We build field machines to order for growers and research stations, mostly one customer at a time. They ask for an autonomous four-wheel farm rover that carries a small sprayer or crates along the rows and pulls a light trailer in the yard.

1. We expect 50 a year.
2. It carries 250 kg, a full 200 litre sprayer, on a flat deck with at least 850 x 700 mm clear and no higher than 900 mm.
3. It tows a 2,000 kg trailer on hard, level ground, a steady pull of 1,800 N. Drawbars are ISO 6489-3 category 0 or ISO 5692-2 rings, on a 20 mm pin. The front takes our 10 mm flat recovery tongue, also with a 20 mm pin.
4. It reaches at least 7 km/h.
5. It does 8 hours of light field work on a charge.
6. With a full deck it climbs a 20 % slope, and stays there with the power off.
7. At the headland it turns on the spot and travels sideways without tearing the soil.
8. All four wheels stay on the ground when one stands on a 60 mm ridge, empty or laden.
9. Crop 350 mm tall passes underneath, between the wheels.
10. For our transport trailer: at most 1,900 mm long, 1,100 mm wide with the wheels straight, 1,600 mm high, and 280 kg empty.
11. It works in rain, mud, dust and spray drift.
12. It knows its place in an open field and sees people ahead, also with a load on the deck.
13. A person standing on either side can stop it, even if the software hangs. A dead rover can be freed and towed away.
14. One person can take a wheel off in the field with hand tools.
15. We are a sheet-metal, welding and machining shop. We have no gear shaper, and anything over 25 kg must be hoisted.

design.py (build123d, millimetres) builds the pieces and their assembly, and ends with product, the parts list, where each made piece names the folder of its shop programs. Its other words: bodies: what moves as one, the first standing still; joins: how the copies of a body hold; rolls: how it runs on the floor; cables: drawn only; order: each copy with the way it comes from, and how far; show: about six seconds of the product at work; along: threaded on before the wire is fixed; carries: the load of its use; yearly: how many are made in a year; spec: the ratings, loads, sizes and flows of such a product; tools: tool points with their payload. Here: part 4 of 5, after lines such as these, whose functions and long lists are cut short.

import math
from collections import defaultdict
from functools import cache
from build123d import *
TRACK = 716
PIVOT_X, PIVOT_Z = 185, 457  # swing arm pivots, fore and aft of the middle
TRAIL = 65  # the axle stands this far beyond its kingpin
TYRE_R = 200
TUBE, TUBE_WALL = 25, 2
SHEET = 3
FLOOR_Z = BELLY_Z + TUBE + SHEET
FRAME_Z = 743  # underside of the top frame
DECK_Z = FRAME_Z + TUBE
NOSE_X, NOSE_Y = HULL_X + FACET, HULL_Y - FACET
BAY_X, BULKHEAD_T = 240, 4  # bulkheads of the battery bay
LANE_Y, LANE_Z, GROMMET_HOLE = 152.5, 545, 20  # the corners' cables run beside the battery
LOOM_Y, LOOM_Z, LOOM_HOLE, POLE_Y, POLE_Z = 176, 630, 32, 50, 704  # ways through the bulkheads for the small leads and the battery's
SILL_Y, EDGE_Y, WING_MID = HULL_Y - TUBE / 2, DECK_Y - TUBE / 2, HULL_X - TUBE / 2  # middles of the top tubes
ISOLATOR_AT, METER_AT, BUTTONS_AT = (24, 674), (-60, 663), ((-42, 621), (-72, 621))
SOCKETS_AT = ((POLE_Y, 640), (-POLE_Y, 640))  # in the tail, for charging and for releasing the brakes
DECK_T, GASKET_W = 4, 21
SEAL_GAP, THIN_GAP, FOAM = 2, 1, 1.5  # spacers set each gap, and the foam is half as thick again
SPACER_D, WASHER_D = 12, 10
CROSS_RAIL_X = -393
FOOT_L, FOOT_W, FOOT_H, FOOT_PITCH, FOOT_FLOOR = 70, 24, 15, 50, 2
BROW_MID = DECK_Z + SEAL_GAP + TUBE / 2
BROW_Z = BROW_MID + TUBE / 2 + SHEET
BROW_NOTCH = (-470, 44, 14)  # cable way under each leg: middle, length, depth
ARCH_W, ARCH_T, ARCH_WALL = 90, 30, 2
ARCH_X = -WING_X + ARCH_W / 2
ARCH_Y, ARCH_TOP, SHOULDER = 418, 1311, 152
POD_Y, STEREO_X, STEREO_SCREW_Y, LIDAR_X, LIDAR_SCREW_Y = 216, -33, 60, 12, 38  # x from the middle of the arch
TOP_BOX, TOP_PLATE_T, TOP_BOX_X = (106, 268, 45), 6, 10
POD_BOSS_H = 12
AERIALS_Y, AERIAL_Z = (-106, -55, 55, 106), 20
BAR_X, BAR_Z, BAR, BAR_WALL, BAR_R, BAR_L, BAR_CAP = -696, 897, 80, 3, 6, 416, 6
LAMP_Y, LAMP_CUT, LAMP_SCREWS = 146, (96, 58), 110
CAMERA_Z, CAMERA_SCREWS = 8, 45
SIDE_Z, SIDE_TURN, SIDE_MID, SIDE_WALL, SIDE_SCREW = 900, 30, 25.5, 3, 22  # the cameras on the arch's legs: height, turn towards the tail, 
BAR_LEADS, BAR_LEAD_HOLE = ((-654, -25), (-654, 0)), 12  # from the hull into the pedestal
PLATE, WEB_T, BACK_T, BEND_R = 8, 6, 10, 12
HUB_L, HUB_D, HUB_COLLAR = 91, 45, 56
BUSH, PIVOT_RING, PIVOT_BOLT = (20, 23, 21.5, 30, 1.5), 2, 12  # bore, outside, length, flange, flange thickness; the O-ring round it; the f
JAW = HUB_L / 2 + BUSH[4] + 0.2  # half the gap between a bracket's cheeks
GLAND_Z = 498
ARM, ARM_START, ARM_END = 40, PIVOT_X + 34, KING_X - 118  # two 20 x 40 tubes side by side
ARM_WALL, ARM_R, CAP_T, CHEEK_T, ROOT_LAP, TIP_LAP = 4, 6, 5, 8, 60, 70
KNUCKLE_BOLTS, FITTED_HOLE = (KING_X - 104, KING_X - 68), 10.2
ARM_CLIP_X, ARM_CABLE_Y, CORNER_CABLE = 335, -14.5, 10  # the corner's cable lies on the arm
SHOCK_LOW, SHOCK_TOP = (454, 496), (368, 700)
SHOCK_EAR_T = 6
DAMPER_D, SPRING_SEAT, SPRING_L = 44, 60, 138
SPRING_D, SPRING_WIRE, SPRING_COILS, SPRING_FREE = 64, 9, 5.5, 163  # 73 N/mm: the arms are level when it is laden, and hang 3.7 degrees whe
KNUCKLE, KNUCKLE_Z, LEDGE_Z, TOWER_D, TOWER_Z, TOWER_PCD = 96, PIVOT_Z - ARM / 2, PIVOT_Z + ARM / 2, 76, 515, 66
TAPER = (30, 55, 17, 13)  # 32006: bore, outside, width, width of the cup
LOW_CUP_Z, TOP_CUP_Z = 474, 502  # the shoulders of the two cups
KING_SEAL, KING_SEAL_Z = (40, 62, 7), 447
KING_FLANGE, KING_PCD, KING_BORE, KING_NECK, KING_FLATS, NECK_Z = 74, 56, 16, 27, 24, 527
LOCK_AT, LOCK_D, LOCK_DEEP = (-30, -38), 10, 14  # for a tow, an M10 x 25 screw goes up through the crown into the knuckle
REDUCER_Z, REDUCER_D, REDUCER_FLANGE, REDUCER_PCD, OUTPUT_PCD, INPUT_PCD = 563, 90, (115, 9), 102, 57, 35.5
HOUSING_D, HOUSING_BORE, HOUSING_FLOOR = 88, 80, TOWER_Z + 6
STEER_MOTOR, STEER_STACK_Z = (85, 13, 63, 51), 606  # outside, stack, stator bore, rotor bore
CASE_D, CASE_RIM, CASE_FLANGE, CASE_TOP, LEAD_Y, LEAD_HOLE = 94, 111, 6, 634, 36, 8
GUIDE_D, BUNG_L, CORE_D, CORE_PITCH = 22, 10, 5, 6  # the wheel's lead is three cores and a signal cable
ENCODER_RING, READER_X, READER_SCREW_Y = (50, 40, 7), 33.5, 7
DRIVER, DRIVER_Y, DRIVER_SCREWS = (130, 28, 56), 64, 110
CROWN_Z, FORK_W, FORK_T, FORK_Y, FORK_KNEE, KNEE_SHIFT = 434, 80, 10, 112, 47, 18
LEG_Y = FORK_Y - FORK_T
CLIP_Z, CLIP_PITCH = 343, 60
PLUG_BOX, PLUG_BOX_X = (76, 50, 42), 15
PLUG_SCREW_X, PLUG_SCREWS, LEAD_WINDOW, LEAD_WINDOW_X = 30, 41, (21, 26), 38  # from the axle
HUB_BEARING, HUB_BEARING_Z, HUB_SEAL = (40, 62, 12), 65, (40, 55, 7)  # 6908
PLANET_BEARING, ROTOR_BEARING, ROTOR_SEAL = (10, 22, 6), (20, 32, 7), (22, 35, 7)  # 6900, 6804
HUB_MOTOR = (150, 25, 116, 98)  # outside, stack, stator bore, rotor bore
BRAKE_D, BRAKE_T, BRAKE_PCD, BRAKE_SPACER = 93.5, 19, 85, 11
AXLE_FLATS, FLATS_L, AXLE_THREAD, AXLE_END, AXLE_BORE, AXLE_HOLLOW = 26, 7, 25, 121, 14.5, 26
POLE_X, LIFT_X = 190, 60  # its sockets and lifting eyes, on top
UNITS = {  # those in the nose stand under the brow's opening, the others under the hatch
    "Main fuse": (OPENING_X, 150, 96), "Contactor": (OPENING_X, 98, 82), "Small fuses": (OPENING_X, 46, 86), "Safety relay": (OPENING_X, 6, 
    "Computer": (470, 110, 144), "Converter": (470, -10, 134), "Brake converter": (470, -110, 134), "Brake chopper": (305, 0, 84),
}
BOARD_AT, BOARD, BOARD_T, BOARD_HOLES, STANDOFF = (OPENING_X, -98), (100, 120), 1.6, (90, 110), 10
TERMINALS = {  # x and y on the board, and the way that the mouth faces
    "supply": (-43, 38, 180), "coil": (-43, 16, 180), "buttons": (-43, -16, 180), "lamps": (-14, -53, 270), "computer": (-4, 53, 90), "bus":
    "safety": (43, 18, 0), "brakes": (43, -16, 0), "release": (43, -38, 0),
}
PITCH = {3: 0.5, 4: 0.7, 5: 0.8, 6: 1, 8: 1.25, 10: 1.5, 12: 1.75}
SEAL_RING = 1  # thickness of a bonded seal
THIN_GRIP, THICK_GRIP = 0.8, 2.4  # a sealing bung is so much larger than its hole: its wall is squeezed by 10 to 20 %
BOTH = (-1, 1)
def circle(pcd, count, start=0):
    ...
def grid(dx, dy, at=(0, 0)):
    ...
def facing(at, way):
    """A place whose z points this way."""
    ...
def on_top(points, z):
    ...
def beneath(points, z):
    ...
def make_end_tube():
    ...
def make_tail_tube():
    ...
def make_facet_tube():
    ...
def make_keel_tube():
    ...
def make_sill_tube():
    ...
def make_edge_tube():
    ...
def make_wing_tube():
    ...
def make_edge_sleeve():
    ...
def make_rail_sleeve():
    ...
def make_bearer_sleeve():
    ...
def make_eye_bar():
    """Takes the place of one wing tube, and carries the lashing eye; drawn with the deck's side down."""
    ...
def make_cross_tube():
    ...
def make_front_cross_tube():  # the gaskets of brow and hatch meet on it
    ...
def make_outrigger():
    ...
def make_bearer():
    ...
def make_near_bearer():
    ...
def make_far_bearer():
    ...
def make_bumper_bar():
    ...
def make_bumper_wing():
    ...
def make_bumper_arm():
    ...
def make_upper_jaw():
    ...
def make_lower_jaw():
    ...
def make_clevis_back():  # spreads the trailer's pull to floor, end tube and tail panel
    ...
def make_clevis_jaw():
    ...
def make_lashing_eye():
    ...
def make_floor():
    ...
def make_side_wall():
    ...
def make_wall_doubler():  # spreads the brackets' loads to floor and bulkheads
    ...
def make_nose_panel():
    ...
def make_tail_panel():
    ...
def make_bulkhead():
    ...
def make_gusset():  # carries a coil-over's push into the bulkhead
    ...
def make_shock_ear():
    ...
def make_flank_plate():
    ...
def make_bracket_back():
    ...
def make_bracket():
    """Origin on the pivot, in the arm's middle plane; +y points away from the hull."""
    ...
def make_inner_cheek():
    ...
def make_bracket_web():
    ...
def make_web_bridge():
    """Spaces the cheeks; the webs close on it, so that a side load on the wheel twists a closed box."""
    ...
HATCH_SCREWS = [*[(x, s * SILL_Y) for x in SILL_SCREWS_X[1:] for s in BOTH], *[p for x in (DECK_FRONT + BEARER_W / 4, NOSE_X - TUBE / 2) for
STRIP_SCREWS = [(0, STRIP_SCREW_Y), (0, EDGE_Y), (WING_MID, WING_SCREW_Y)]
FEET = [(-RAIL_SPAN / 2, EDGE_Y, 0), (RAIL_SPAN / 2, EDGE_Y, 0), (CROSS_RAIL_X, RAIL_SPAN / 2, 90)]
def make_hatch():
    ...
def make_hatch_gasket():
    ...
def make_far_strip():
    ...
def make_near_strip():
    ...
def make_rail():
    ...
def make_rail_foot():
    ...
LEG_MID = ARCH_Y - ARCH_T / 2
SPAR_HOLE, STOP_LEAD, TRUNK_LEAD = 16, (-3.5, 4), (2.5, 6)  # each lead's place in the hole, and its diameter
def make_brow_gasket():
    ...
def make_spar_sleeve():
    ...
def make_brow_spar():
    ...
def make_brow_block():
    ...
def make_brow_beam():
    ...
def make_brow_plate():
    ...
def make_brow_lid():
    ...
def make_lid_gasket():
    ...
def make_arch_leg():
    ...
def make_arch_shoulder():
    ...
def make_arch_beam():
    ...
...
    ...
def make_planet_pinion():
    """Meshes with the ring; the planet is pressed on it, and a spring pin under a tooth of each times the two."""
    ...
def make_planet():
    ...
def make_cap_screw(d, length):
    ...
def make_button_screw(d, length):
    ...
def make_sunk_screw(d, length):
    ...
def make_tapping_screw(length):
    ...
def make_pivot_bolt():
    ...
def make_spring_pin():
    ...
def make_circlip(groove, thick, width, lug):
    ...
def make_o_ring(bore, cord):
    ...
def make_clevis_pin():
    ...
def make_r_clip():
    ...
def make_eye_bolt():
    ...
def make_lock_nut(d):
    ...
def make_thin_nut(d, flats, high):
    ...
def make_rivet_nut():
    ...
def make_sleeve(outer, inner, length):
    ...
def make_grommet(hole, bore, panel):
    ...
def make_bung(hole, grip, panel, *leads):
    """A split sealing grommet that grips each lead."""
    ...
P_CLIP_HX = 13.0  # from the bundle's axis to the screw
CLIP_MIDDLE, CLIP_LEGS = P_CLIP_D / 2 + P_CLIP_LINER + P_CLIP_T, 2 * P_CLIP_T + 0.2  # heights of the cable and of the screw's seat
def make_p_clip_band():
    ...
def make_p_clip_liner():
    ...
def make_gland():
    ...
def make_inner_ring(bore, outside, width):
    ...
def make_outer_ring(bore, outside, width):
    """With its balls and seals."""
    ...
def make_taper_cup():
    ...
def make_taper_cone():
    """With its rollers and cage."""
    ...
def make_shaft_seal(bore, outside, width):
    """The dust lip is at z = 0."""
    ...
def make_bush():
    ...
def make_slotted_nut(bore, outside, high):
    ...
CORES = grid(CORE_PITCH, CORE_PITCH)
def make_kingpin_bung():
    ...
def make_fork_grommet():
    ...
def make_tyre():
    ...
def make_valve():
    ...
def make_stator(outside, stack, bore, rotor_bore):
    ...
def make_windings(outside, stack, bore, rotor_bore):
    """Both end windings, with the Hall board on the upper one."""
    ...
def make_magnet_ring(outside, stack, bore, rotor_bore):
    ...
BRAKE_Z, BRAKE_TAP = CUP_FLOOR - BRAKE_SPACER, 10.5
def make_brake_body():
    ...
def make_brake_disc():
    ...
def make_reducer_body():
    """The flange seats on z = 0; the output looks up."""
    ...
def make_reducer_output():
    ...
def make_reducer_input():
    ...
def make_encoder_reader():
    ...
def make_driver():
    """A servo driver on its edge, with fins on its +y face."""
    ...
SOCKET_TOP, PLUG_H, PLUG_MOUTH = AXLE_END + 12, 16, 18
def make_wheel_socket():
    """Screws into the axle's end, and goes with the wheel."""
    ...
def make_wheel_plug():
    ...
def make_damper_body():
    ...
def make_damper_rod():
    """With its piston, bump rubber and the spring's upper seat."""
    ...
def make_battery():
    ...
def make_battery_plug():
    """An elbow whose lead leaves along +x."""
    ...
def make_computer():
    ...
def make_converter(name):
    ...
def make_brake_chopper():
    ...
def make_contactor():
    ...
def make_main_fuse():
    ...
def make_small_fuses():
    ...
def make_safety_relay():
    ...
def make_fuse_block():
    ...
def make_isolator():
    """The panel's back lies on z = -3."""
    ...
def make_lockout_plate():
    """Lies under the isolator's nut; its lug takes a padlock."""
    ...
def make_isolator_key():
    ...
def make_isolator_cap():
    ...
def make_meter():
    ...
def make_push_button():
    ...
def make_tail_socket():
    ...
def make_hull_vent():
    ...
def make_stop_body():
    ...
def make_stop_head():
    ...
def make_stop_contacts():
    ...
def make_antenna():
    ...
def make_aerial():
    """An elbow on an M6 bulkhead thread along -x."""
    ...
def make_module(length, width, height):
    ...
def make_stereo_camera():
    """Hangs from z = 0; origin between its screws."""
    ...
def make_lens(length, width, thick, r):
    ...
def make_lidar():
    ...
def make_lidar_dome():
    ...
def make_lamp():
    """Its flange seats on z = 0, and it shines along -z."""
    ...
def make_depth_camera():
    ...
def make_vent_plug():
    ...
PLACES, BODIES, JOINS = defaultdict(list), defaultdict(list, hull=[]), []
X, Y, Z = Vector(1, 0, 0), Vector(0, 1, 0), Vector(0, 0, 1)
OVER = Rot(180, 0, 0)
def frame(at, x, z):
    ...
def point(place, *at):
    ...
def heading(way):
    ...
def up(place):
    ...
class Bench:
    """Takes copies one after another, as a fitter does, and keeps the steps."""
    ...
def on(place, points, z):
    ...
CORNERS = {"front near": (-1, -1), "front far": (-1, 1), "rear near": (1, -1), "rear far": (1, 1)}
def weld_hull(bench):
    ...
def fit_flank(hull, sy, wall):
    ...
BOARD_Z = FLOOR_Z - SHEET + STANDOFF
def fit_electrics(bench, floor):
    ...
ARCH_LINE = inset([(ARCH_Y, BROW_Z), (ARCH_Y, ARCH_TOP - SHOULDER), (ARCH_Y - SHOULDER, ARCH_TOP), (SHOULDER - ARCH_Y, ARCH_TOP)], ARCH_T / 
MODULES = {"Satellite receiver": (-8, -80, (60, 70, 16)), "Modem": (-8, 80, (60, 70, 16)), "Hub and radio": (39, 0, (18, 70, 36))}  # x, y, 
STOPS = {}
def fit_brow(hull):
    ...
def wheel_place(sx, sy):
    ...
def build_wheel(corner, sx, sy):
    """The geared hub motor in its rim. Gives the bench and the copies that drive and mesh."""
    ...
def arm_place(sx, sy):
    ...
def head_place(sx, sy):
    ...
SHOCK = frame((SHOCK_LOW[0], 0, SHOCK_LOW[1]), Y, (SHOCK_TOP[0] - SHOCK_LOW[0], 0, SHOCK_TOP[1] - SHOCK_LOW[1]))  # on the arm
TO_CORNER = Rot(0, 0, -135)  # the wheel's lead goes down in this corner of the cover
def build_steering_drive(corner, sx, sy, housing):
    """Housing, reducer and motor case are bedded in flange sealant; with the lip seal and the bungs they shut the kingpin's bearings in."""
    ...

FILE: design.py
def fit_corner(hull, corner, sx, sy):
    """Gives the copies that the corner's joints name."""
    arm, fork, inner = f"{corner} arm", f"{corner} fork", -sx * sy
    head = Bench(f"{corner} kingpin bearings", arm, head_place(sx, sy))
    knuckle = head.put("Knuckle", Location())
    for place in (Pos(0, 0, LOW_CUP_Z) * OVER, Pos(0, 0, TOP_CUP_Z)):
        JOINS.append([head.unit(place, up(place), 60, ("Taper bearing cup", arm), ("Taper bearing cone", fork))[0], knuckle, "press"])
    head.put("Kingpin seal", Pos(0, 0, KING_SEAL_Z), -Z, press=knuckle)
    kingpin = head.put("Kingpin", Location(), -Z, 130, fork)
    head.put("Kingpin nut", Pos(0, 0, TOP_CUP_Z + TAPER[2]), body=fork)
    head.put("Kingpin bung", Pos(0, 0, CROWN_Z + 2), -Z, 20, fork, press=kingpin)

    bench = Bench(f"{corner} corner", arm, arm_place(sx, sy))
    side = lambda x, z, y: frame((x, y, z), X, Y * math.copysign(1, y))
    cheeks = lambda name, x, cap: [bench.put(name, frame((x, y, PIVOT_Z), X, -Y), Y * math.copysign(1, y), weld=[tube, cap]) for y, tube in zip((CHEEK_Y, -ARM / 2), tubes)]
    clipped = Pos(ARM_MID, ARM / 4, PIVOT_Z)
    tubes = [bench.put("Arm tube", clipped)]
    tubes.append(bench.put("Arm tube", Pos(ARM_MID, -ARM / 4, PIVOT_Z) * OVER, -Y, weld=tubes[0]))
    caps = [bench.put("Arm cap", frame((x, 0, PIVOT_Z), Y, X * s), weld=tubes) for x, s in ((ARM_START + CAP_T, -1), (ARM_END - CAP_T, 1))]
    roots = cheeks("Root cheek", PIVOT_X, caps[0])
    cheeks("Tip cheek", SHOCK_LOW[0], caps[1])
    bench.each("Rivet nut", on(clipped, ARM_NUT, ARM / 2), 20, crimp=tubes[0])
    hub = bench.put("Pivot hub", side(PIVOT_X, PIVOT_Z, 0), -Y, 100, press=roots)
    bench.put("Hub circlip", side(PIVOT_X, PIVOT_Z, CHEEK_Y), travel=30)
    bench.each("Pivot bush", [side(PIVOT_X, PIVOT_Z, s * HUB_L / 2) for s in BOTH], press=hub)
    bench.each("Pivot seal", [side(PIVOT_X, PIVOT_Z, s * (HUB_L / 2 + JAW) / 2) for s in BOTH], 10)
    bench.put("Pivot pin", side(PIVOT_X, PIVOT_Z, 0), travel=110, body="hull")
    clip = frame((ARM_CLIP_X, ARM / 4 - P_CLIP_HX, LEDGE_Z), Y, Z)
    bench.unit(clip, Z, 30, ("Clip band", None), ("Clip liner", None))
    bench.each("Cap screw M5x16", [clip * Pos(P_CLIP_HX, 0, CLIP_LEGS)])
    across = lambda xs, z=PIVOT_Z: bench.bolt("Cap screw M10x70", "Lock nut M10", [side(x, z, -inner * CHEEK_Y) for x in xs], 2 * CHEEK_Y, 90)
    bench.take(head, X, 100)
    across(KNUCKLE_BOLTS)

    bench.at = head_place(sx, sy)
    bench.put("Head tray", Location(), travel=100)
    bench.each("Cap screw M5x16", on_top(TRAY_SCREWS, TRAY_Z), 60)
    tower = Bench(f"{corner} reducer housing", arm, bench.at)
    housing = tower.put("Reducer housing", Location(), glue=knuckle)
    tower.put("Reader grommet", READER_LEAD * OVER, X, 15, press=housing)
    tower.put("Encoder reader", Location())
    tower.each("Cap screw M3x8", on_top(READER_SCREWS, HOUSING_FLOOR + 3))
    bench.take(tower, Z, 50)
    bench.each("Cap screw M5x16", on_top(TOWER_SCREWS, HOUSING_FLOOR), 60)
    drive, names = build_steering_drive(corner, sx, sy, housing)
    bench.take(drive, Z, 60)
    bench.each("Cap screw M4x25", on_top(CASE_SCREWS, REDUCER_Z + CASE_FLANGE), 100)
    for s in BOTH:
        bench.put("Servo driver", Pos(0, s * DRIVER_Y, TRAY_Z) * Rot(0, 0, 90 - 90 * s), Y * s)
    bench.each("Cap screw M4x10", beneath(DRIVER_HOLES, LEDGE_Z), 60)
    bench.put("Cover back", Location(), travel=200)
    bench.each("Tapping screw 3.5x13", beneath(BACK_SCREWS, LEDGE_Z), 50)
    cover = bench.put("Head cover", Location(), X, 180)
    bench.each("Tapping screw 3.5x9.5", COVER_HOLES, 20)
    bench.put("Vent plug", BREATHER, press=cover)

    bench.body, hand = fork, "Left" if inner > 0 else "Right"
    crown = Bench(f"{corner} crown", fork, bench.at * Pos(0, 0, CROWN_Z))
    crown.put(f"{hand} fork", Location())
    crown.put("Cap screw M8x10", STOP_SCREW, travel=20)
    bench.take(crown, -Z, 60)
    bench.each("Button screw M8x20", beneath(CROWN_SCREWS, CROWN_LOW))
    bench.put(f"{hand} guard", Location(), Y * -inner - Z, 30)
    bench.put("Cable saddle", frame((CLIP_X, -inner * LEG_Y, CLIP_Z), Z, Y * inner))
    bench.each("Tapping screw 3.5x19", [facing((x, s * FORK_Y, z), Y * s) for s in BOTH for x, z in grid(CLIP_PITCH, 0, (CLIP_X, CLIP_Z))], 25)
    wheel, more = build_wheel(corner, sx, sy)
    bench.take(wheel, -Z, 260)
    bench.at = wheel_place(sx, sy)
    bench.each("Cap screw M12x30", beneath([(0, 0)], -FORK_Y), 50)
    bench.put("Axle nut", Pos(0, 0, FORK_Y), travel=30)
    bench.put("Fork grommet", Pos(LEAD_WINDOW_X, 0, FORK_Y), travel=20)
    bench.put("Wheel plug", Location(), travel=20, press=more["socket"])
    bench.put("Plug box", Pos(PLUG_BOX_X, 0, FORK_Y), travel=50)
    bench.each("Cap screw M4x50", on_top(PLUG_HOLES, FORK_Y + PLUG_BOX[2]), 60)

    shock = Bench(f"{corner} coil-over", f"{corner} damper", arm_place(sx, sy) * SHOCK)
    names["damper"] = shock.unit(Location(), Z, 0, ("Damper", None), ("Damper rod", f"{corner} damper rod"))
    names["spring"] = shock.put("Spring", Pos(0, 0, SPRING_SEAT), -Z, 220, "hull")
    names["seat"] = shock.put("Preload ring", Pos(0, 0, SPRING_SEAT) * OVER, travel=90)
    bench.at, bench.body = arm_place(sx, sy), arm
    bench.take(shock, up(SHOCK), 230)
    across([SHOCK_LOW[0]], SHOCK_LOW[1])

    hull.take(bench, -Z, 320)
    out = lambda x, z, y: [facing((sx * x, sy * (TRACK / 2 + y), z), Y * sy)]
    hull.bolt("Pivot bolt", "Lock nut M10", out(PIVOT_X, PIVOT_Z, JAW + PLATE), 2 * (JAW + PLATE), 140)
    hull.bolt("Cap screw M10x65", "Lock nut M10", out(*SHOCK_TOP, ARM / 2 + SHOCK_EAR_T), ARM + 2 * SHOCK_EAR_T, 90, 15)
    return names | more


def fit_deck(bench):
    top = DECK_Z + DECK_T
    bench.put("Hatch gasket", Pos(0, 0, DECK_Z))
    bench.each("Hatch spacer", on_top(HATCH_SCREWS, DECK_Z), 20)
    bench.put("Hatch", Pos(0, 0, DECK_Z + SEAL_GAP))
    bench.each("Sunk screw M5x16", on_top(HATCH_SCREWS, top + SEAL_GAP))
    for s, name in ((-1, "Near strip"), (1, "Far strip")):
        bench.put(name, Pos(0, 0, DECK_Z))
        bench.each("Sunk screw M5x16", on_top([(x, s * y) for x, y in STRIP_SCREWS], top))
    feet = [Pos(x, s * y, top) * Rot(0, 0, turn) for x, y, turn in FEET for s in BOTH]
    bench.each("Rail foot", feet)
    bench.each("Cap screw M5x30", [p for foot in feet for p in on(foot, grid(FOOT_PITCH, 0), FOOT_H)])
    bench.each("Rail", [*on_top(grid(0, 2 * EDGE_Y), top + FOOT_FLOOR), Pos(CROSS_RAIL_X, 0, top + FOOT_FLOOR) * Rot(0, 0, 90)])
    bench.each("Cap screw M8x45", beneath([(x, s * y) for x, y, _ in FEET for s in BOTH], FRAME_Z), 55)


LINE = Bench("rover")
FLOOR, WALLS = weld_hull(LINE)
for flank_side in BOTH:
    fit_flank(LINE, flank_side, WALLS[flank_side])
fit_electrics(LINE, FLOOR)
fit_brow(LINE)
FITTED = {corner: fit_corner(LINE, corner, *signs) for corner, signs in CORNERS.items()}
fit_deck(LINE)

# ======== Cable ways
# Each lead has a lug or keyed plug at its ends, and is tied along its way; these aren't drawn
def cable(d, *legs, finish="black rubber"):
    """Legs are (body, place, corner, corner, ...); the cable runs straight from corner to corner and bends at three diameters."""
    corners = [(body, (place * Pos(*p)).position) for body, place, *points in legs for p in points]
    ways = [(b - a).normalized() for (_, a), (_, b) in zip(corners, corners[1:])]
    through = [(*corners[0], ways[0])]
    for (body, p), a, b in zip(corners[1:], ways, ways[1:]):
        back = 3.05 * d * math.tan(math.radians(a.get_angle(b)) / 2)
        through += [(body, p - a * back, a), (body, p + b * back, b)] if back > 0.1 else [(body, p, a)]
    through.append((*corners[-1], ways[-1]))
    return {"d": d, "finish": finish, "through": [[body, [round(v, 2) for v in p], heading(way)] for body, p, way in through]}


def lead(d, *corners, finish="black rubber"):
    return cable(d, ("hull", Location(), *corners), finish=finish)


def guard_x(z):
    """The middle of the lead's guard at this height."""
    (a, high), (b, low) = GUARD_LINE[:2] if z > GUARD_LINE[1][1] else GUARD_LINE[1:]
    return a + (b - a) * min(max((high - z) / (high - low), 0), 1)


def wheel_core(arm, fork, head, inner, u, v):
    """One core of the wheel's lead: square in the kingpin, and four abreast down the leg. u and v are its place in the bung."""
    out, x, y = 64.5 - u, *point(TO_CORNER, 64.5 - u, v)[:2]
    side, across = [math.copysign(CORE_PITCH / 2, w) for w in point(TO_CORNER * Rot(0, 0, 45), u, v)[:2]]
    upper, leg = across * inner > 0, inner * (LEG_Y - 4)
    abreast, under, knee = (side, CROWN_LOW - 3.5, CROWN_LOW - 43) if upper else (3 * side, CROWN_LOW - 9.5, CROWN_LOW - 45)
    x_leg, bend, through = TRAIL + abreast, GUARD_LINE[2][1], TYRE_R + LEAD_WINDOW_X - 4
    mouth = inner * (SOCKET_TOP + PLUG_H / 2)
    return cable(CORE_D, (arm, head, (x, y - 12, TRAY_Z + DRIVER[2]), (x, y, 550)), (arm, head * TO_CORNER, (out, v, 658.5 - u), (u, v, 658.5 - u), (u, v, GUIDE_TOP - 1 - BUNG_L), (u, v, GUIDE_TOP - 30)),
                 (fork, head, (side, across, CROWN_Z + 30), (side, across, under), (abreast + guard_x(under), inner * (58.5 if upper else 56), under), (abreast + guard_x(knee), leg, knee), (x_leg, leg, bend),
                  (x_leg, leg, through), (x_leg, mouth, through), (x_leg, mouth, TYRE_R + PLUG_MOUTH)), finish="black rubber")


def corner_cables(corner, sx, sy):
    arm, fork, head, wheel, inner = f"{corner} arm", f"{corner} fork", head_place(sx, sy), wheel_place(sx, sy), -sx * sy
    block_x, lane, top, face = UNITS["Fuse block"][0], sy * LANE_Y, TRAY_Z + DRIVER[2], DRIVER_Y - DRIVER[1] / 2
    if sx < 0:
        start = [(block_x + 14, sy * 70, GLAND_Z), (block_x + 14, lane, GLAND_Z)]
    else:
        start = [(block_x - 14, sy * 60, FLOOR_Z + 56), (block_x - 14, sy * 60, LANE_Z), (block_x - 14, lane, LANE_Z), (40, lane, LANE_Z), (120, lane, GLAND_Z)]
    clip_y, lying, hall, gap = ARM / 4 - P_CLIP_HX, LEDGE_Z + 10, HUB_MOTOR[1] + 9.1, BRAKE_Z + 2.9
    return [
        cable(CORNER_CABLE, ("hull", Location(), *start, (sx * PIVOT_X, lane, GLAND_Z), (sx * PIVOT_X, sy * TRACK / 2, GLAND_Z)),
              (arm, arm_place(sx, sy), (270, clip_y, GLAND_Z - 4), *[(x, clip_y, LEDGE_Z + CLIP_MIDDLE) for x, _ in grid(44, 0, (ARM_CLIP_X, 0))], (410, ARM_CABLE_Y, LEDGE_Z + 5.5), (470, ARM_CABLE_Y, LEDGE_Z + 5.5), (490, ARM_CABLE_Y, lying)),
              (arm, head, (-55, ARM_CABLE_Y, lying), (-55, -face, lying))),
        *[wheel_core(arm, fork, head, inner, u, v) for u, v in CORES],
        *[cable(CORE_D, (fork, wheel, (x, y, AXLE_END - SOCKET_DEEP), (x, y, gap), (15 * x, 15 * y, gap), (15 * x, 15 * y, hall))) for x, y in CORES],
        cable(2, (fork, wheel, (-63, 0, hall), (-63, 0, BRAKE_Z - 5), (-BRAKE_D / 2, 0, BRAKE_Z - 5))),
        cable(4.5, (arm, head, (0, LEAD_Y, STEER_STACK_Z + STEER_MOTOR[1] + 6.6), (0, LEAD_Y, 652), (-44, 44, 652), (-44, 44, 550), (-44, 56, top))),
        cable(3, (arm, head, (READER_X + 4.5, 0, READER_Z), (60, 0, READER_Z), (60, face, READER_Z))),
        cable(6, (arm, head, (55, face, 500), (55, -face, 500))),
    ]


def terminal(name, z):
    """A lead leaves its terminal block on the board, and rises to z."""
    x, y, turn = TERMINALS[name]
    mouth = Pos(BOARD_AT[0] + x, BOARD_AT[1] + y, 0) * Rot(0, 0, turn)
    return [point(mouth, out, 0, high) for out, high in ((2, BOARD_Z + BOARD_T + 4), (20, BOARD_Z + BOARD_T + 4), (20, z))]


def up_the_arch(s, x, run):
    """From the hull through a spar of the brow into the leg on the side s, and up it to the shoulder."""
    z, hole = BROW_MID, BROW_NOTCH[0] + x
    return [(hole, s * 160, 700), (hole, s * 160, z), (hole, s * LEG_MID, z), (hole, s * LEG_MID, 860), (ARCH_X + run, s * LEG_MID, 1000), (ARCH_X + run, s * ARCH_LINE[1][0], ARCH_LINE[1][1])]


def loom(s, k, start, end, run=400):
    """From above start in the nose, through the bulkheads on the side s, and down to end; k is its place in the bundle."""
    y, z = circle(15, 6)[k]
    y, z = s * (LOOM_Y + y), LOOM_Z + z
    return [(*start[:2], z), (-run, y, z), (run, y, z), (*end[:2], z), end]


def hull_cables():
    (fuse_x, fuse_y, _), (k_x, k_y, _), (small_x, small_y, _), (relay_x, relay_y, _), (block_x, _, _), (pc_x, pc_y, _), (dc_x, dc_y, _), (_, brake_y, _), (dump_x, _, _) = UNITS.values()
    plug_x, key_x, key_y, key_z = POLE_X + 18, 53 - NOSE_X, ISOLATOR_AT[0], ISOLATOR_AT[1]
    beam_z, shelf_z, box_x = ARCH_LINE[2][1], ARCH_TOP + TOP_PLATE_T, ARCH_X + TOP_BOX_X
    red, side_z = {"finish": "red rubber"}, FLOOR_Z + 16
    small = lambda x, y=0: (small_x + x, small_y + y, FLOOR_Z + 36)
    relay = lambda x, y=0: (relay_x + x, relay_y + y, FLOOR_Z + 100)
    computer = lambda x: (pc_x + x, pc_y + 55, FLOOR_Z + 55)
    lifted = lambda at, z: (*at[:2], z)
    board_to_tail = lambda name, s, k, end: [*terminal(name, 560), *loom(s, k, terminal(name, 560)[-1], end)]
    leads = [
        lead(11, (-plug_x, POLE_Y, POLE_Z), (-400, POLE_Y, POLE_Z), (fuse_x + 30, fuse_y, POLE_Z), (fuse_x + 30, fuse_y, FLOOR_Z + 36), **red),
        lead(11, (fuse_x - 30, fuse_y, FLOOR_Z + 36), (fuse_x - 30, fuse_y, key_z), (fuse_x - 30, key_y + 14, key_z), (key_x, key_y + 14, key_z), **red),
        lead(11, (key_x, key_y - 14, key_z), (k_x - 17, key_y - 14, key_z), (k_x - 17, key_y - 14, 600), (k_x - 17, k_y, 600), (k_x - 17, k_y, FLOOR_Z + 70), **red),
        lead(11, (k_x + 17, k_y, FLOOR_Z + 70), (k_x + 17, k_y, 575), (-440, 40, 575), (block_x, 40, 575), (block_x, 40, FLOOR_Z + 64), **red),
        lead(11, (-plug_x, -POLE_Y, POLE_Z), (block_x, -POLE_Y, POLE_Z), (block_x, -40, FLOOR_Z + 64)),
        lead(8, (plug_x, POLE_Y, POLE_Z), (400, POLE_Y, POLE_Z), (520, *SOCKETS_AT[0]), (NOSE_X - 22, *SOCKETS_AT[0])),
        lead(7, (block_x + 26, 60, FLOOR_Z + 56), *loom(1, 4, (block_x + 26, 60), (dump_x - 22, 65, FLOOR_Z + 50), -block_x - 26)),
        lead(7, (k_x - 17, k_y - 6, FLOOR_Z + 66), (k_x - 17, small_y, FLOOR_Z + 66), small(-17), **red),
        lead(5, (small_x + 35, small_y + 12, side_z), (-440, small_y + 12, side_z), (-400, small_y + 12, 500), (block_x - 40, small_y + 12, 500)),
        lead(3, small(-30, 10), lifted(small(-30, 10), 560), (-610, *METER_AT), (22 - NOSE_X, *METER_AT)),
        lead(5, small(28, -10), *loom(-1, 0, small(28, -10), (dc_x - 40, dc_y - 50, side_z)), (dc_x - 40, dc_y - 32, side_z)),
        lead(4, small(16, -10), *loom(-1, 1, small(16, -10), (dc_x - 40, brake_y - 50, side_z)), (dc_x - 40, brake_y - 32, side_z)),
        lead(4, (dc_x, dc_y + 32, side_z), (dc_x, pc_y - 65, side_z)),
        lead(5, *board_to_tail("supply", -1, 2, (dc_x + 40, dc_y - 50, side_z)), (dc_x + 40, dc_y - 32, side_z)),
        lead(4, relay(42, -8), *loom(-1, 4, relay(42, -8), (dc_x + 40, brake_y - 50, side_z)), (dc_x + 40, brake_y - 32, side_z)),
        lead(4, *terminal("release", 560), *loom(-1, 5, terminal("release", 560)[-1], (0, 0))[:3], (520, *SOCKETS_AT[1]), (NOSE_X - 22, *SOCKETS_AT[1])),
        lead(4, *board_to_tail("computer", 1, 0, computer(40))),
        lead(3, *terminal("coil", 530), (-600, k_y, 530), (-600, k_y, 495), (k_x - 33, k_y, 495)),
        lead(3, relay(30, 8), lifted(relay(30, 8), 570), (-480, 60, 570), (-480, k_y, 495), (k_x + 33, k_y, 495)),
        lead(5, *terminal("safety", 590), lifted(relay(30, -8), 590), relay(30, -8)),
        lead(4, *terminal("bus", 510), (-440, -25, 510), (-400, -25, 500), (block_x - 40, -25, 500)),
        lead(5, *terminal("brakes", 500), (-420, -50, 500), (block_x - 40, -50, 500)),
        lead(3, *terminal("buttons", 560), (-620, *BUTTONS_AT[1]), (26 - NOSE_X, *BUTTONS_AT[1])),
        lead(3, relay(-40), lifted(relay(-40), 590), (-620, *BUTTONS_AT[0]), (26 - NOSE_X, *BUTTONS_AT[0])),
    ]
    for s in BOTH:
        leads.append(lead(4, relay(10, 8 * s), lifted(relay(10, 8 * s), 650), *up_the_arch(s, STOP_LEAD[0], 0), point(STOPS[s], -14.75, 0, -16)))
    bar_x, bar_y, brow = BAR_X - BAR_LEAD[2] + 1, LAMP_Y - LAMP_CUT[0] / 2, BROW_Z + 10
    into_bar = lambda x, y: [(x, y, 720), (x, y, brow), (bar_x, y, BAR_Z - BAR / 2 - 12)]
    from_computer = lambda k, x: loom(1, k, (0, 0), computer(x))[:0:-1]
    leads += [
        lead(5, *terminal("lamps", 620), *into_bar(*BAR_LEADS[0]), (bar_x, BAR_LEADS[0][1], BAR_Z - 15), (bar_x, -bar_y, BAR_Z - 15)),
        lead(4, (bar_x, -bar_y, BAR_Z + 22), (bar_x, bar_y, BAR_Z + 22)),
        lead(5, *from_computer(1, 0), (-600, 60, 700), *into_bar(*BAR_LEADS[1]), (bar_x, 0, BAR_Z + CAMERA_Z), (BAR_X - BAR / 2, 0, BAR_Z + CAMERA_Z)),
        lead(6, *from_computer(2, -40), *up_the_arch(1, TRUNK_LEAD[0], 26), (ARCH_X + 26, *ARCH_LINE[2]), (ARCH_X + 26, 0, beam_z), (ARCH_X + 26, 0, shelf_z + 6), (box_x + 30, 0, shelf_z + 22)),
    ]
    for s, name in ((-1, "Satellite receiver"), (1, "Modem")):
        x, y, size = MODULES[name]
        edge = s * (abs(y) - size[1] / 2)
        leads += [
            lead(2.5, (ARCH_X, s * POD_Y, ARCH_TOP), (ARCH_X, s * POD_Y, beam_z - 2), (ARCH_X - 8, s * 150, beam_z - 2), (ARCH_X - 8, s * 8, beam_z - 2), (ARCH_X - 8, s * 8, shelf_z + 8), (ARCH_X - 8 + 6 * s, -45, shelf_z + 8 + 2 * s)),
            lead(3, (ARCH_X + (LIDAR_X if s > 0 else STEREO_X), 0, ARCH_TOP - ARCH_T), (ARCH_X + (LIDAR_X if s > 0 else STEREO_X), 0, beam_z - 6), (ARCH_X + (LIDAR_X if s > 0 else -24), 0, ARCH_TOP - 8),
                 (ARCH_X + (LIDAR_X if s > 0 else -24), 0, shelf_z + 27 + 3 * s), (box_x + 30, s * 22, shelf_z + 27 + 3 * s)),
            lead(3, (box_x + 30, s * 22, shelf_z + 6), (box_x + 10, s * 22, shelf_z + 6), (box_x + 10, edge, shelf_z + 6)),
            lead(4, (ARCH_X, s * (ARCH_Y + SIDE_MID), SIDE_Z), (ARCH_X, s * LEG_MID, SIDE_Z), (ARCH_X - 24, s * LEG_MID, 1000), (ARCH_X - 24, s * ARCH_LINE[1][0], ARCH_LINE[1][1]), (ARCH_X - 24, s * ARCH_LINE[2][0], beam_z),
                 (ARCH_X - 24, s * 8, beam_z), (ARCH_X - 24, s * 8, shelf_z + 16), (box_x + 30, s * 30, shelf_z + 16)),
        ]
    for y in AERIALS_Y:
        leads.append(lead(1.5, (box_x + TOP_BOX[0] / 2 - 10, y, shelf_z + AERIAL_Z), (box_x + 28, y, shelf_z + AERIAL_Z), (box_x + 22, y, shelf_z + 14)))
    return leads


if __name__ == "__main__":
    assembly = Compound(children=[
        *[p * make_facet_tube() for p in PLACES["Facet tube"]],  # Facet tube
        *[p * make_keel_tube() for p in PLACES["Keel tube"]],  # Keel tube
        *[p * make_end_tube() for p in PLACES["End tube"]],  # End tube
        *[p * make_floor() for p in PLACES["Floor"]],  # Floor
        *[p * make_bulkhead() for p in PLACES["Bulkhead"]],  # Bulkhead
        *[p * make_side_wall() for p in PLACES["Side wall"]],  # Side wall
        *[p * make_wall_doubler() for p in PLACES["Wall doubler"]],  # Wall doubler
        *[p * make_nose_panel() for p in PLACES["Nose panel"]],  # Nose panel
        *[p * make_tail_panel() for p in PLACES["Tail panel"]],  # Tail panel
        *[p * make_sill_tube() for p in PLACES["Sill tube"]],  # Sill tube
        *[p * make_tail_tube() for p in PLACES["Tail tube"]],  # Tail tube
        *[p * make_front_cross_tube() for p in PLACES["Front cross tube"]],  # Front cross tube
        *[p * make_cross_tube() for p in PLACES["Cross tube"]],  # Cross tube
        *[p * make_wing_tube() for p in PLACES["Wing tube"]],  # Wing tube
        *[p * make_eye_bar() for p in PLACES["Eye bar"]],  # Eye bar
        *[p * make_edge_tube() for p in PLACES["Edge tube"]],  # Edge tube
        *[p * make_edge_sleeve() for p in PLACES["Edge sleeve"]],  # Edge sleeve
        *[p * make_rail_sleeve() for p in PLACES["Rail sleeve"]],  # Rail sleeve
        *[p * make_bearer_sleeve() for p in PLACES["Bearer sleeve"]],  # Bearer sleeve
        *[p * make_outrigger() for p in PLACES["Outrigger"]],  # Outrigger
        *[p * make_bearer() for p in PLACES["Bearer"]],  # Bearer
        *[p * make_near_bearer() for p in PLACES["Near bearer"]],  # Near bearer
        *[p * make_far_bearer() for p in PLACES["Far bearer"]],  # Far bearer
        *[p * make_shock_ear() for p in PLACES["Shock ear"]],  # Shock ear
        *[p * make_gusset() for p in PLACES["Gusset"]],  # Gusset
        *[p * make_bumper_arm() for p in PLACES["Bumper arm"]],  # Bumper arm
        *[p * make_bumper_bar() for p in PLACES["Bumper bar"]],  # Bumper bar
        *[p * make_bumper_wing() for p in PLACES["Bumper wing"]],  # Bumper wing
        *[p * make_upper_jaw() for p in PLACES["Upper jaw"]],  # Upper jaw
        *[p * make_lower_jaw() for p in PLACES["Lower jaw"]],  # Lower jaw
        *[p * make_clevis_back() for p in PLACES["Clevis back"]],  # Clevis back
        *[p * make_clevis_jaw() for p in PLACES["Clevis jaw"]],  # Clevis jaw
        *[p * make_clevis_pin() for p in PLACES["Clevis pin"]],  # Clevis pin
        *[p * make_r_clip() for p in PLACES["R-clip"]],  # R-clip
        *[p * make_grommet(GROMMET_HOLE, 14, BULKHEAD_T) for p in PLACES["Bulkhead grommet"]],  # Bulkhead grommet
        *[p * make_grommet(LOOM_HOLE, 25, BULKHEAD_T) for p in PLACES["Loom grommet"]],  # Loom grommet
        *[p * make_lashing_eye() for p in PLACES["Lashing eye"]],  # Lashing eye
        *[p * make_flank_plate() for p in PLACES["Flank plate"]],  # Flank plate
        *[p * make_bracket_back() for p in PLACES["Bracket back"]],  # Bracket back
        *[p * make_bracket() for p in PLACES["Bracket"]],  # Bracket
        *[p * make_inner_cheek() for p in PLACES["Inner cheek"]],  # Inner cheek
        *[p * make_bracket_web() for p in PLACES["Bracket web"]],  # Bracket web
        *[p * make_web_bridge() for p in PLACES["Web bridge"]],  # Web bridge
        *[p * make_grommet(GROMMET_HOLE, 14, PLATE) for p in PLACES["Cheek grommet"]],  # Cheek grommet
        *[p * make_gland() for p in PLACES["Gland"]],  # Gland
        *[p * make_computer() for p in PLACES["Computer"]],  # Computer
        *[p * make_converter("Converter") for p in PLACES["Converter"]],  # Converter
        *[p * make_converter("Brake converter") for p in PLACES["Brake converter"]],  # Brake converter
        *[p * make_brake_chopper() for p in PLACES["Brake chopper"]],  # Brake chopper
        *[p * make_safety_relay() for p in PLACES["Safety relay"]],  # Safety relay
        *[p * make_small_fuses() for p in PLACES["Small fuses"]],  # Small fuses
        *[p * make_contactor() for p in PLACES["Contactor"]],  # Contactor
        *[p * make_main_fuse() for p in PLACES["Main fuse"]],  # Main fuse
        *[p * make_fuse_block() for p in PLACES["Fuse block"]],  # Fuse block
        *[p * make_control_board() for p in PLACES["Control board"]],  # Control board
        *[p * make_isolator() for p in PLACES["Isolator"]],  # Isolator
        *[p * make_lockout_plate() for p in PLACES["Lock-out plate"]],  # Lock-out plate
        *[p * make_isolator_key() for p in PLACES["Isolator key"]],  # Isolator key
        *[p * make_isolator_cap() for p in PLACES["Isolator cap"]],  # Isolator cap
        *[p * make_meter() for p in PLACES["Battery meter"]],  # Battery meter
        *[p * make_push_button() for p in PLACES["Push button"]],  # Push button
        *[p * make_tail_socket() for p in PLACES["Charge socket"]],  # Charge socket
        *[p * make_tail_socket() for p in PLACES["Release socket"]],  # Release socket
        *[p * make_hull_vent() for p in PLACES["Hull vent"]],  # Hull vent
        *[p * make_battery_pad() for p in PLACES["Battery pad"]],  # Battery pad
        *[p * make_battery_buffer() for p in PLACES["Battery buffer"]],  # Battery buffer
        *[p * make_battery() for p in PLACES["Battery"]],  # Battery
        *[p * make_eye_bolt() for p in PLACES["Eye bolt"]],  # Eye bolt
        *[p * make_battery_plug() for p in PLACES["Battery plug"]],  # Battery plug
        *[p * make_battery_strap() for p in PLACES["Battery strap"]],  # Battery strap
        *[p * make_end_tube() for p in PLACES["Brow end tube"]],  # Brow end tube
        *[p * make_facet_tube() for p in PLACES["Brow facet tube"]],  # Brow facet tube
        *[p * make_brow_spar() for p in PLACES["Brow spar"]],  # Brow spar
        *[p * make_spar_sleeve() for p in PLACES["Spar sleeve"]],  # Spar sleeve
        *[p * make_wing_tube() for p in PLACES["Brow wing tube"]],  # Brow wing tube
        *[p * make_brow_block() for p in PLACES["Brow block"]],  # Brow block
        *[p * make_brow_beam() for p in PLACES["Brow beam"]],  # Brow beam
        *[p * make_brow_plate() for p in PLACES["Brow plate"]],  # Brow plate
        *[p * make_pedestal() for p in PLACES["Pedestal"]],  # Pedestal
        *[p * make_pedestal_plate() for p in PLACES["Pedestal plate"]],  # Pedestal plate
        *[p * make_camera_bar() for p in PLACES["Camera bar"]],  # Camera bar
        *[p * make_arch_leg() for p in PLACES["Arch leg"]],  # Arch leg
        *[p * make_arch_shoulder() for p in PLACES["Arch shoulder"]],  # Arch shoulder
        *[p * make_arch_beam() for p in PLACES["Arch beam"]],  # Arch beam
        *[p * make_top_plate() for p in PLACES["Top plate"]],  # Top plate
        *[p * make_antenna_boss() for p in PLACES["Antenna boss"]],  # Antenna boss
        *[p * make_bung(SPAR_HOLE, THICK_GRIP, TUBE, STOP_LEAD) for p in PLACES["Spar grommet"]],  # Spar grommet
        *[p * make_bung(SPAR_HOLE, THICK_GRIP, TUBE, STOP_LEAD, TRUNK_LEAD) for p in PLACES["Twin grommet"]],  # Twin grommet
        *[p * make_bung(BAR_LEAD_HOLE, THIN_GRIP, SHEET, (0, 5)) for p in PLACES["Brow grommet"]],  # Brow grommet
        *[p * make_lid_gasket() for p in PLACES["Lid gasket"]],  # Lid gasket
        *[p * make_brow_lid() for p in PLACES["Brow lid"]],  # Brow lid
        *[p * make_depth_camera() for p in PLACES["Depth camera"]],  # Depth camera
        *[p * make_lens(83, 21, 1.5, 10) for p in PLACES["Depth camera window"]],  # Depth camera window
        *[p * make_lamp() for p in PLACES["Lamp"]],  # Lamp
        *[p * make_lens(*LAMP_CUT, 3, 6) for p in PLACES["Lamp lens"]],  # Lamp lens
        *[p * make_bar_cap() for p in PLACES["Bar cap"]],  # Bar cap
        *[p * make_stop_body() for p in PLACES["Stop button"]],  # Stop button
        *[p * make_stop_head() for p in PLACES["Stop button head"]],  # Stop button head
        *[p * make_stop_contacts() for p in PLACES["Stop button contacts"]],  # Stop button contacts
        *[p * make_stop_cap() for p in PLACES["Stop cap"]],  # Stop cap
        *[p * make_camera_wedge() for p in PLACES["Camera wedge"]],  # Camera wedge
        *[p * make_antenna() for p in PLACES["Antenna"]],  # Antenna
        *[p * make_stereo_camera() for p in PLACES["Stereo camera"]],  # Stereo camera
        *[p * make_lens(26, 8, 1, 3.5) for p in PLACES["Stereo window"]],  # Stereo window
        *[p * make_lidar() for p in PLACES["Lidar"]],  # Lidar
        *[p * make_lidar_dome() for p in PLACES["Lidar dome"]],  # Lidar dome
        *[p * make_module(*MODULES["Satellite receiver"][2]) for p in PLACES["Satellite receiver"]],  # Satellite receiver
        *[p * make_module(*MODULES["Modem"][2]) for p in PLACES["Modem"]],  # Modem
        *[p * make_module(*MODULES["Hub and radio"][2]) for p in PLACES["Hub and radio"]],  # Hub and radio
        *[p * make_box_gasket() for p in PLACES["Box gasket"]],  # Box gasket
        *[p * make_top_box() for p in PLACES["Top box"]],  # Top box
        *[p * make_aerial() for p in PLACES["Aerial"]],  # Aerial
        *[p * make_vent_plug() for p in PLACES["Vent plug"]],  # Vent plug
        *[p * make_brow_gasket() for p in PLACES["Brow gasket"]],  # Brow gasket
        *[p * make_knuckle() for p in PLACES["Knuckle"]],  # Knuckle
        *[p * make_taper_cup() for p in PLACES["Taper bearing cup"]],  # Taper bearing cup
        *[p * make_taper_cone() for p in PLACES["Taper bearing cone"]],  # Taper bearing cone
        *[p * make_shaft_seal(*KING_SEAL) for p in PLACES["Kingpin seal"]],  # Kingpin seal
        *[p * make_kingpin() for p in PLACES["Kingpin"]],  # Kingpin
        *[p * make_slotted_nut(30, 45, 7) for p in PLACES["Kingpin nut"]],  # Kingpin nut
        *[p * make_kingpin_bung() for p in PLACES["Kingpin bung"]],  # Kingpin bung
        *[p * make_sleeve(*ENCODER_RING) for p in PLACES["Encoder ring"]],  # Encoder ring
        *[p * make_arm_tube() for p in PLACES["Arm tube"]],  # Arm tube
        *[p * make_arm_cap() for p in PLACES["Arm cap"]],  # Arm cap
        *[p * make_root_cheek() for p in PLACES["Root cheek"]],  # Root cheek
        *[p * make_tip_cheek() for p in PLACES["Tip cheek"]],  # Tip cheek
        *[p * make_pivot_hub() for p in PLACES["Pivot hub"]],  # Pivot hub
        *[p * make_bush() for p in PLACES["Pivot bush"]],  # Pivot bush
        *[p * make_pivot_pin() for p in PLACES["Pivot pin"]],  # Pivot pin
        *[p * make_circlip(*HUB_CLIP) for p in PLACES["Hub circlip"]],  # Hub circlip
        *[p * make_o_ring(BUSH[3], PIVOT_RING) for p in PLACES["Pivot seal"]],  # Pivot seal
        *[p * make_pivot_bolt() for p in PLACES["Pivot bolt"]],  # Pivot bolt
        *[p * make_p_clip_band() for p in PLACES["Clip band"]],  # Clip band
        *[p * make_p_clip_liner() for p in PLACES["Clip liner"]],  # Clip liner
        *[p * make_head_tray() for p in PLACES["Head tray"]],  # Head tray
        *[p * make_encoder_reader() for p in PLACES["Encoder reader"]],  # Encoder reader
        *[p * make_reducer_housing() for p in PLACES["Reducer housing"]],  # Reducer housing
        *[p * make_sleeve(LEAD_HOLE + THIN_GRIP, 3, (HOUSING_D - HOUSING_BORE) / 2) for p in PLACES["Reader grommet"]],  # Reader grommet
        *[p * make_sleeve(LEAD_HOLE + THIN_GRIP, 4.5, CASE_TOP - CASE_ROOF) for p in PLACES["Motor grommet"]],  # Motor grommet
        *[p * make_reducer_body() for p in PLACES["Reducer"]],  # Reducer
        *[p * make_reducer_output() for p in PLACES["Reducer output"]],  # Reducer output
        *[p * make_reducer_input() for p in PLACES["Reducer input"]],  # Reducer input
        *[p * make_rotor_sleeve() for p in PLACES["Rotor sleeve"]],  # Rotor sleeve
        *[p * make_magnet_ring(*STEER_MOTOR) for p in PLACES["Steering rotor"]],  # Steering rotor
        *[p * make_drive_dog() for p in PLACES["Drive dog"]],  # Drive dog
        *[p * make_motor_case() for p in PLACES["Motor case"]],  # Motor case
        *[p * make_stator(*STEER_MOTOR) for p in PLACES["Steering stator"]],  # Steering stator
        *[p * make_windings(*STEER_MOTOR) for p in PLACES["Steering windings"]],  # Steering windings
        *[p * make_cable_guide() for p in PLACES["Cable guide"]],  # Cable guide
        *[p * make_driver() for p in PLACES["Servo driver"]],  # Servo driver
        *[p * make_head_cover() for p in PLACES["Head cover"]],  # Head cover
        *[p * make_cover_back() for p in PLACES["Cover back"]],  # Cover back
        *[p * make_right_fork() for p in PLACES["Right fork"]],  # Right fork
        *[p * make_cable_saddle() for p in PLACES["Cable saddle"]],  # Cable saddle
        *[p * make_left_guard() for p in PLACES["Left guard"]],  # Left guard
        *[p * make_right_guard() for p in PLACES["Right guard"]],  # Right guard
        *[p * make_sun_shaft() for p in PLACES["Sun shaft"]],  # Sun shaft
        *[p * make_circlip(*ROTOR_CLIP) for p in PLACES["Rotor circlip"]],  # Rotor circlip
        *[p * make_shaft_seal(*ROTOR_SEAL) for p in PLACES["Rotor seal"]],  # Rotor seal
        *[p * make_inner_ring(*ROTOR_BEARING) for p in PLACES["Bearing 6804 inner ring"]],  # Bearing 6804 inner ring
        *[p * make_outer_ring(*ROTOR_BEARING) for p in PLACES["Bearing 6804 outer ring"]],  # Bearing 6804 outer ring
        *[p * make_rotor_drum() for p in PLACES["Rotor drum"]],  # Rotor drum
        *[p * make_magnet_ring(*HUB_MOTOR) for p in PLACES["Wheel rotor"]],  # Wheel rotor
        *[p * make_axle() for p in PLACES["Axle"]],  # Axle
        *[p * make_slotted_nut(AXLE_THREAD, 38, 7) for p in PLACES["Axle nut"]],  # Axle nut
        *[p * make_wheel_socket() for p in PLACES["Wheel socket"]],  # Wheel socket
        *[p * make_stator_cup() for p in PLACES["Stator cup"]],  # Stator cup
        *[p * make_stator(*HUB_MOTOR) for p in PLACES["Wheel stator"]],  # Wheel stator
        *[p * make_windings(*HUB_MOTOR) for p in PLACES["Wheel windings"]],  # Wheel windings
        *[p * make_carrier() for p in PLACES["Carrier"]],  # Carrier
        *[p * make_planet() for p in PLACES["Planet"]],  # Planet
        *[p * make_planet_pinion() for p in PLACES["Planet pinion"]],  # Planet pinion
        *[p * make_spring_pin() for p in PLACES["Spring pin"]],  # Spring pin
        *[p * make_carrier_plate() for p in PLACES["Carrier plate"]],  # Carrier plate
        *[p * make_inner_ring(*PLANET_BEARING) for p in PLACES["Bearing 6900 inner ring"]],  # Bearing 6900 inner ring
        *[p * make_outer_ring(*PLANET_BEARING) for p in PLACES["Bearing 6900 outer ring"]],  # Bearing 6900 outer ring
        *[p * make_sleeve(8, 4.3, BRAKE_SPACER) for p in PLACES["Brake spacer"]],  # Brake spacer
        *[p * make_brake_body() for p in PLACES["Brake"]],  # Brake
        *[p * make_brake_disc() for p in PLACES["Brake disc"]],  # Brake disc
        *[p * make_axle_sleeve() for p in PLACES["Axle sleeve"]],  # Axle sleeve
        *[p * make_rim() for p in PLACES["Rim"]],  # Rim
        *[p * make_tyre() for p in PLACES["Tyre"]],  # Tyre
        *[p * make_valve() for p in PLACES["Valve"]],  # Valve
        *[p * make_ring_gear() for p in PLACES["Ring gear"]],  # Ring gear
        *[p * make_hub_cover() for p in PLACES["Hub cover"]],  # Hub cover
        *[p * make_inner_ring(*HUB_BEARING) for p in PLACES["Bearing 6908 inner ring"]],  # Bearing 6908 inner ring
        *[p * make_outer_ring(*HUB_BEARING) for p in PLACES["Bearing 6908 outer ring"]],  # Bearing 6908 outer ring
        *[p * make_shaft_seal(*HUB_SEAL) for p in PLACES["Hub seal"]],  # Hub seal
        *[p * make_fork_grommet() for p in PLACES["Fork grommet"]],  # Fork grommet
        *[p * make_plug_box() for p in PLACES["Plug box"]],  # Plug box
        *[p * make_wheel_plug() for p in PLACES["Wheel plug"]],  # Wheel plug
        *[p * make_damper_body() for p in PLACES["Damper"]],  # Damper
        *[p * make_damper_rod() for p in PLACES["Damper rod"]],  # Damper rod
        *[p * make_spring() for p in PLACES["Spring"]],  # Spring
        *[p * make_slotted_nut(DAMPER_D, SPRING_D + 2, 8) for p in PLACES["Preload ring"]],  # Preload ring
        *[p * make_left_fork() for p in PLACES["Left fork"]],  # Left fork
        *[p * make_hatch_gasket() for p in PLACES["Hatch gasket"]],  # Hatch gasket
        *[p * make_sleeve(SPACER_D, 5.3, SEAL_GAP) for p in PLACES["Hatch spacer"]],  # Hatch spacer
        *[p * make_hatch() for p in PLACES["Hatch"]],  # Hatch
        *[p * make_near_strip() for p in PLACES["Near strip"]],  # Near strip
        *[p * make_far_strip() for p in PLACES["Far strip"]],  # Far strip
        *[p * make_rail_foot() for p in PLACES["Rail foot"]],  # Rail foot
        *[p * make_rail() for p in PLACES["Rail"]],  # Rail
        *[p * make_sleeve(7.2, 4.1, SEAL_RING) for p in PLACES["Bonded seal 3.5"]],  # Bonded seal 3.5
        *[p * make_sleeve(9, 5.7, SEAL_RING) for p in PLACES["Bonded seal M5"]],  # Bonded seal M5
        *[p * make_sleeve(11, 6.7, SEAL_RING) for p in PLACES["Bonded seal M6"]],  # Bonded seal M6
        *[p * make_sleeve(14, 8.7, SEAL_RING) for p in PLACES["Bonded seal M8"]],  # Bonded seal M8
        *[p * make_button_screw(3, 10) for p in PLACES["Button screw M3x10"]],  # Button screw M3x10
        *[p * make_button_screw(5, 45) for p in PLACES["Button screw M5x45"]],  # Button screw M5x45
        *[p * make_button_screw(6, 12) for p in PLACES["Button screw M6x12"]],  # Button screw M6x12
        *[p * make_button_screw(8, 20) for p in PLACES["Button screw M8x20"]],  # Button screw M8x20
        *[p * make_button_screw(8, 30) for p in PLACES["Button screw M8x30"]],  # Button screw M8x30
        *[p * make_cap_screw(10, 65) for p in PLACES["Cap screw M10x65"]],  # Cap screw M10x65
        *[p * make_cap_screw(10, 70) for p in PLACES["Cap screw M10x70"]],  # Cap screw M10x70
        *[p * make_cap_screw(12, 30) for p in PLACES["Cap screw M12x30"]],  # Cap screw M12x30
        *[p * make_cap_screw(3, 8) for p in PLACES["Cap screw M3x8"]],  # Cap screw M3x8
        *[p * make_cap_screw(4, 10) for p in PLACES["Cap screw M4x10"]],  # Cap screw M4x10
        *[p * make_cap_screw(4, 16) for p in PLACES["Cap screw M4x16"]],  # Cap screw M4x16
        *[p * make_cap_screw(4, 25) for p in PLACES["Cap screw M4x25"]],  # Cap screw M4x25

        *[p * make_cap_screw(4, 45) for p in PLACES["Cap screw M4x45"]],  # Cap screw M4x45
        *[p * make_cap_screw(4, 50) for p in PLACES["Cap screw M4x50"]],  # Cap screw M4x50
        *[p * make_cap_screw(5, 16) for p in PLACES["Cap screw M5x16"]],  # Cap screw M5x16
        *[p * make_cap_screw(5, 20) for p in PLACES["Cap screw M5x20"]],  # Cap screw M5x20
        *[p * make_cap_screw(5, 30) for p in PLACES["Cap screw M5x30"]],  # Cap screw M5x30
        *[p * make_cap_screw(6, 20) for p in PLACES["Cap screw M6x20"]],  # Cap screw M6x20
        *[p * make_cap_screw(8, 10) for p in PLACES["Cap screw M8x10"]],  # Cap screw M8x10
        *[p * make_cap_screw(8, 45) for p in PLACES["Cap screw M8x45"]],  # Cap screw M8x45
        *[p * make_sleeve(WASHER_D, 5.3, THIN_GAP) for p in PLACES["Lid washer"]],  # Lid washer
        *[p * make_lock_nut(10) for p in PLACES["Lock nut M10"]],  # Lock nut M10
        *[p * make_lock_nut(6) for p in PLACES["Lock nut M6"]],  # Lock nut M6
        *[p * make_lock_nut(8) for p in PLACES["Lock nut M8"]],  # Lock nut M8
        *[p * make_thin_nut(16, 19, 2.5) for p in PLACES["Panel nut M16"]],  # Panel nut M16
        *[p * make_thin_nut(20, 24, 3) for p in PLACES["Panel nut M20"]],  # Panel nut M20
        *[p * make_thin_nut(22, 26, 2.5) for p in PLACES["Panel nut M22"]],  # Panel nut M22
        *[p * make_thin_nut(6, 8, 2) for p in PLACES["Panel nut M6"]],  # Panel nut M6
        *[p * make_rivet_nut() for p in PLACES["Rivet nut"]],  # Rivet nut
        *[p * make_sleeve(4.2, 3, STANDOFF) for p in PLACES["Standoff"]],  # Standoff
        *[p * make_sunk_screw(4, 12) for p in PLACES["Sunk screw M4x12"]],  # Sunk screw M4x12
        *[p * make_sunk_screw(4, 25) for p in PLACES["Sunk screw M4x25"]],  # Sunk screw M4x25
        *[p * make_sunk_screw(5, 10) for p in PLACES["Sunk screw M5x10"]],  # Sunk screw M5x10
        *[p * make_sunk_screw(5, 16) for p in PLACES["Sunk screw M5x16"]],  # Sunk screw M5x16
        *[p * make_tapping_screw(13) for p in PLACES["Tapping screw 3.5x13"]],  # Tapping screw 3.5x13
        *[p * make_tapping_screw(19) for p in PLACES["Tapping screw 3.5x19"]],  # Tapping screw 3.5x19
        *[p * make_tapping_screw(9.5) for p in PLACES["Tapping screw 3.5x9.5"]],  # Tapping screw 3.5x9.5
    ])


# ======== The product
SILVER, BLACK, BARE, NYLON = "#c3c5c7 paint", "#232425 paint", "aluminium", "#232425 plastic"
TUBE_ALLOY, SHEET_ALLOY, BAR_ALLOY, CAST_ALLOY, STRONG_ALLOY, STRUCTURAL, ALLOY_STEEL = "aluminium 6063-T6", "aluminium 5052-H32", "aluminium 6061-T6", "aluminium A356", "aluminium 7075-T6", "structural steel S355", "alloy steel 42CrMo4"


def made(material, finish, *names):
    return {name: {"folder": name.lower().replace(" ", "_"), "material": material, "finish": finish} for name in names}


def thread(d, places, depth, male=False, pitch=None):
    return [{"male": male, "d": d, "pitch": pitch or PITCH[d], "from": point(p), "to": point(p, 0, 0, -depth)} for p in places]


def bought(what, material, finish, grams, threads=()):
    return {"bought": what, "material": material, "finish": finish, "grams": grams, **({"threads": threads} if threads else {})}


def panel_nut(d, pitch, flats, high):
    return bought(f"thin panel nut M{d}x{pitch}, hexagon {flats}, {high} thick, brass", "brass", "nickel", round(0.004 * flats * d * high, 1), thread(d, [Pos(0, 0, high)], high, pitch=pitch))


def male(d, pitch, z, length):
    return thread(d, [Pos(0, 0, z)], length, True, pitch)


MADE = {
    **made(TUBE_ALLOY, SILVER, "End tube", "Tail tube", "Facet tube", "Keel tube", "Sill tube", "Edge tube", "Wing tube", "Cross tube", "Front cross tube", "Outrigger", "Bearer", "Near bearer", "Far bearer"),
    **made(TUBE_ALLOY, SILVER, "Edge sleeve", "Rail sleeve", "Bearer sleeve", "Eye bar", "Bumper bar", "Bumper wing", "Bumper arm"),
    **made(SHEET_ALLOY, SILVER, "Floor", "Side wall", "Wall doubler", "Nose panel", "Tail panel", "Bulkhead", "Gusset", "Shock ear", "Upper jaw", "Lower jaw", "Clevis back", "Clevis jaw", "Flank plate"),
    **made(SHEET_ALLOY, BARE, "Hatch", "Near strip", "Far strip", "Battery strap", "Head tray"),
    **made(TUBE_ALLOY, BLACK, "Brow spar", "Spar sleeve", "Brow block", "Brow beam", "Arch leg", "Arch shoulder", "Arch beam", "Camera bar", "Pedestal"),
    **made(BAR_ALLOY, BLACK, "Antenna boss", "Rail"),
    **{f"Brow {name}": made(TUBE_ALLOY, BLACK, name)[name] for name in ("end tube", "facet tube", "wing tube")},
    **made(SHEET_ALLOY, BLACK, "Brow plate", "Brow lid", "Pedestal plate", "Top plate"),
    **made(STRUCTURAL, BLACK, "Arm tube", "Arm cap", "Root cheek", "Tip cheek"),
    **made(STRUCTURAL, SILVER, "Left fork", "Right fork", "Bracket", "Bracket back", "Inner cheek", "Bracket web", "Web bridge", "Lashing eye"),
    **made(BAR_ALLOY, BARE, "Rail foot", "Pivot hub", "Reducer housing", "Motor case", "Carrier", "Plug box", "Rotor drum"),
    **made(STRONG_ALLOY, BARE, "Carrier plate"),
    **made(BAR_ALLOY, "black anodised aluminium", "Knuckle"),
    **made(CAST_ALLOY, BARE, "Rim", "Hub cover", "Stator cup"),
    **made(ALLOY_STEEL, "steel", "Kingpin", "Axle", "Axle sleeve", "Sun shaft", "Planet", "Planet pinion", "Ring gear", "Drive dog"),
    **made(ALLOY_STEEL, "chrome", "Pivot pin"),
    **made("stainless steel 303", "stainless steel", "Rotor sleeve"),
    **made("ASA", NYLON, "Head cover"),
    **made("PA12", NYLON, "Cover back", "Top box", "Stop cap", "Camera wedge", "Bar cap", "Cable guide", "Cable saddle", "Left guard", "Right guard"),
    **made("foam", "black rubber", "Hatch gasket", "Brow gasket", "Lid gasket", "Box gasket", "Battery pad"),  # closed-cell EPDM
    **made("rubber EPDM", "black rubber", "Battery buffer"),
    **made("spring steel", "chrome", "Spring"),
    **made("FR4", "green plastic", "Control board"),
}
for tapped_piece, threads in {
    "Wall doubler": thread(16, on_top(grid(2 * PIVOT_X, 0, (0, GLAND_Z - FLOOR_Z)), PLATE), PLATE, pitch=1.5),
    "Antenna boss": thread(12, [Pos(0, 0, POD_BOSS_H)], POD_BOSS_H, pitch=1),
    "Kingpin": male(30, 1.5, NECK_Z, NECK_Z - KING_THREAD),
    **{f"{hand} fork": thread(LOCK_D, [LOCK_SCREW], FORK_T) for hand in ("Left", "Right")},
    "Axle": male(AXLE_THREAD, 1.5, AXLE_END, AXLE_END - THREAD_END) + thread(16, [Pos(0, 0, AXLE_END)], SOCKET_TAP, pitch=1.5),
}.items():
    MADE[tapped_piece]["threads"] = threads

# Machine screws are class 10.9. Each screw that has no lock nut is set in a medium threadlocker, which also seals its thread
STANDARDS = {"Cap screw": "ISO4762", "Button screw": "ISO7380", "Sunk screw": "ISO10642", "Tapping screw": "TAPPING", "Lock nut": "ISO7040"}
ON_BLACK = ("Cap screw M10x70", "Cap screw M4x45", "Button screw M5x45", "Tapping screw 3.5x9.5", "Tapping screw 3.5x13")
REDUCER = "strain wave reducer, hollow unit 25, 100 to 1, 67 N m, bore 29"
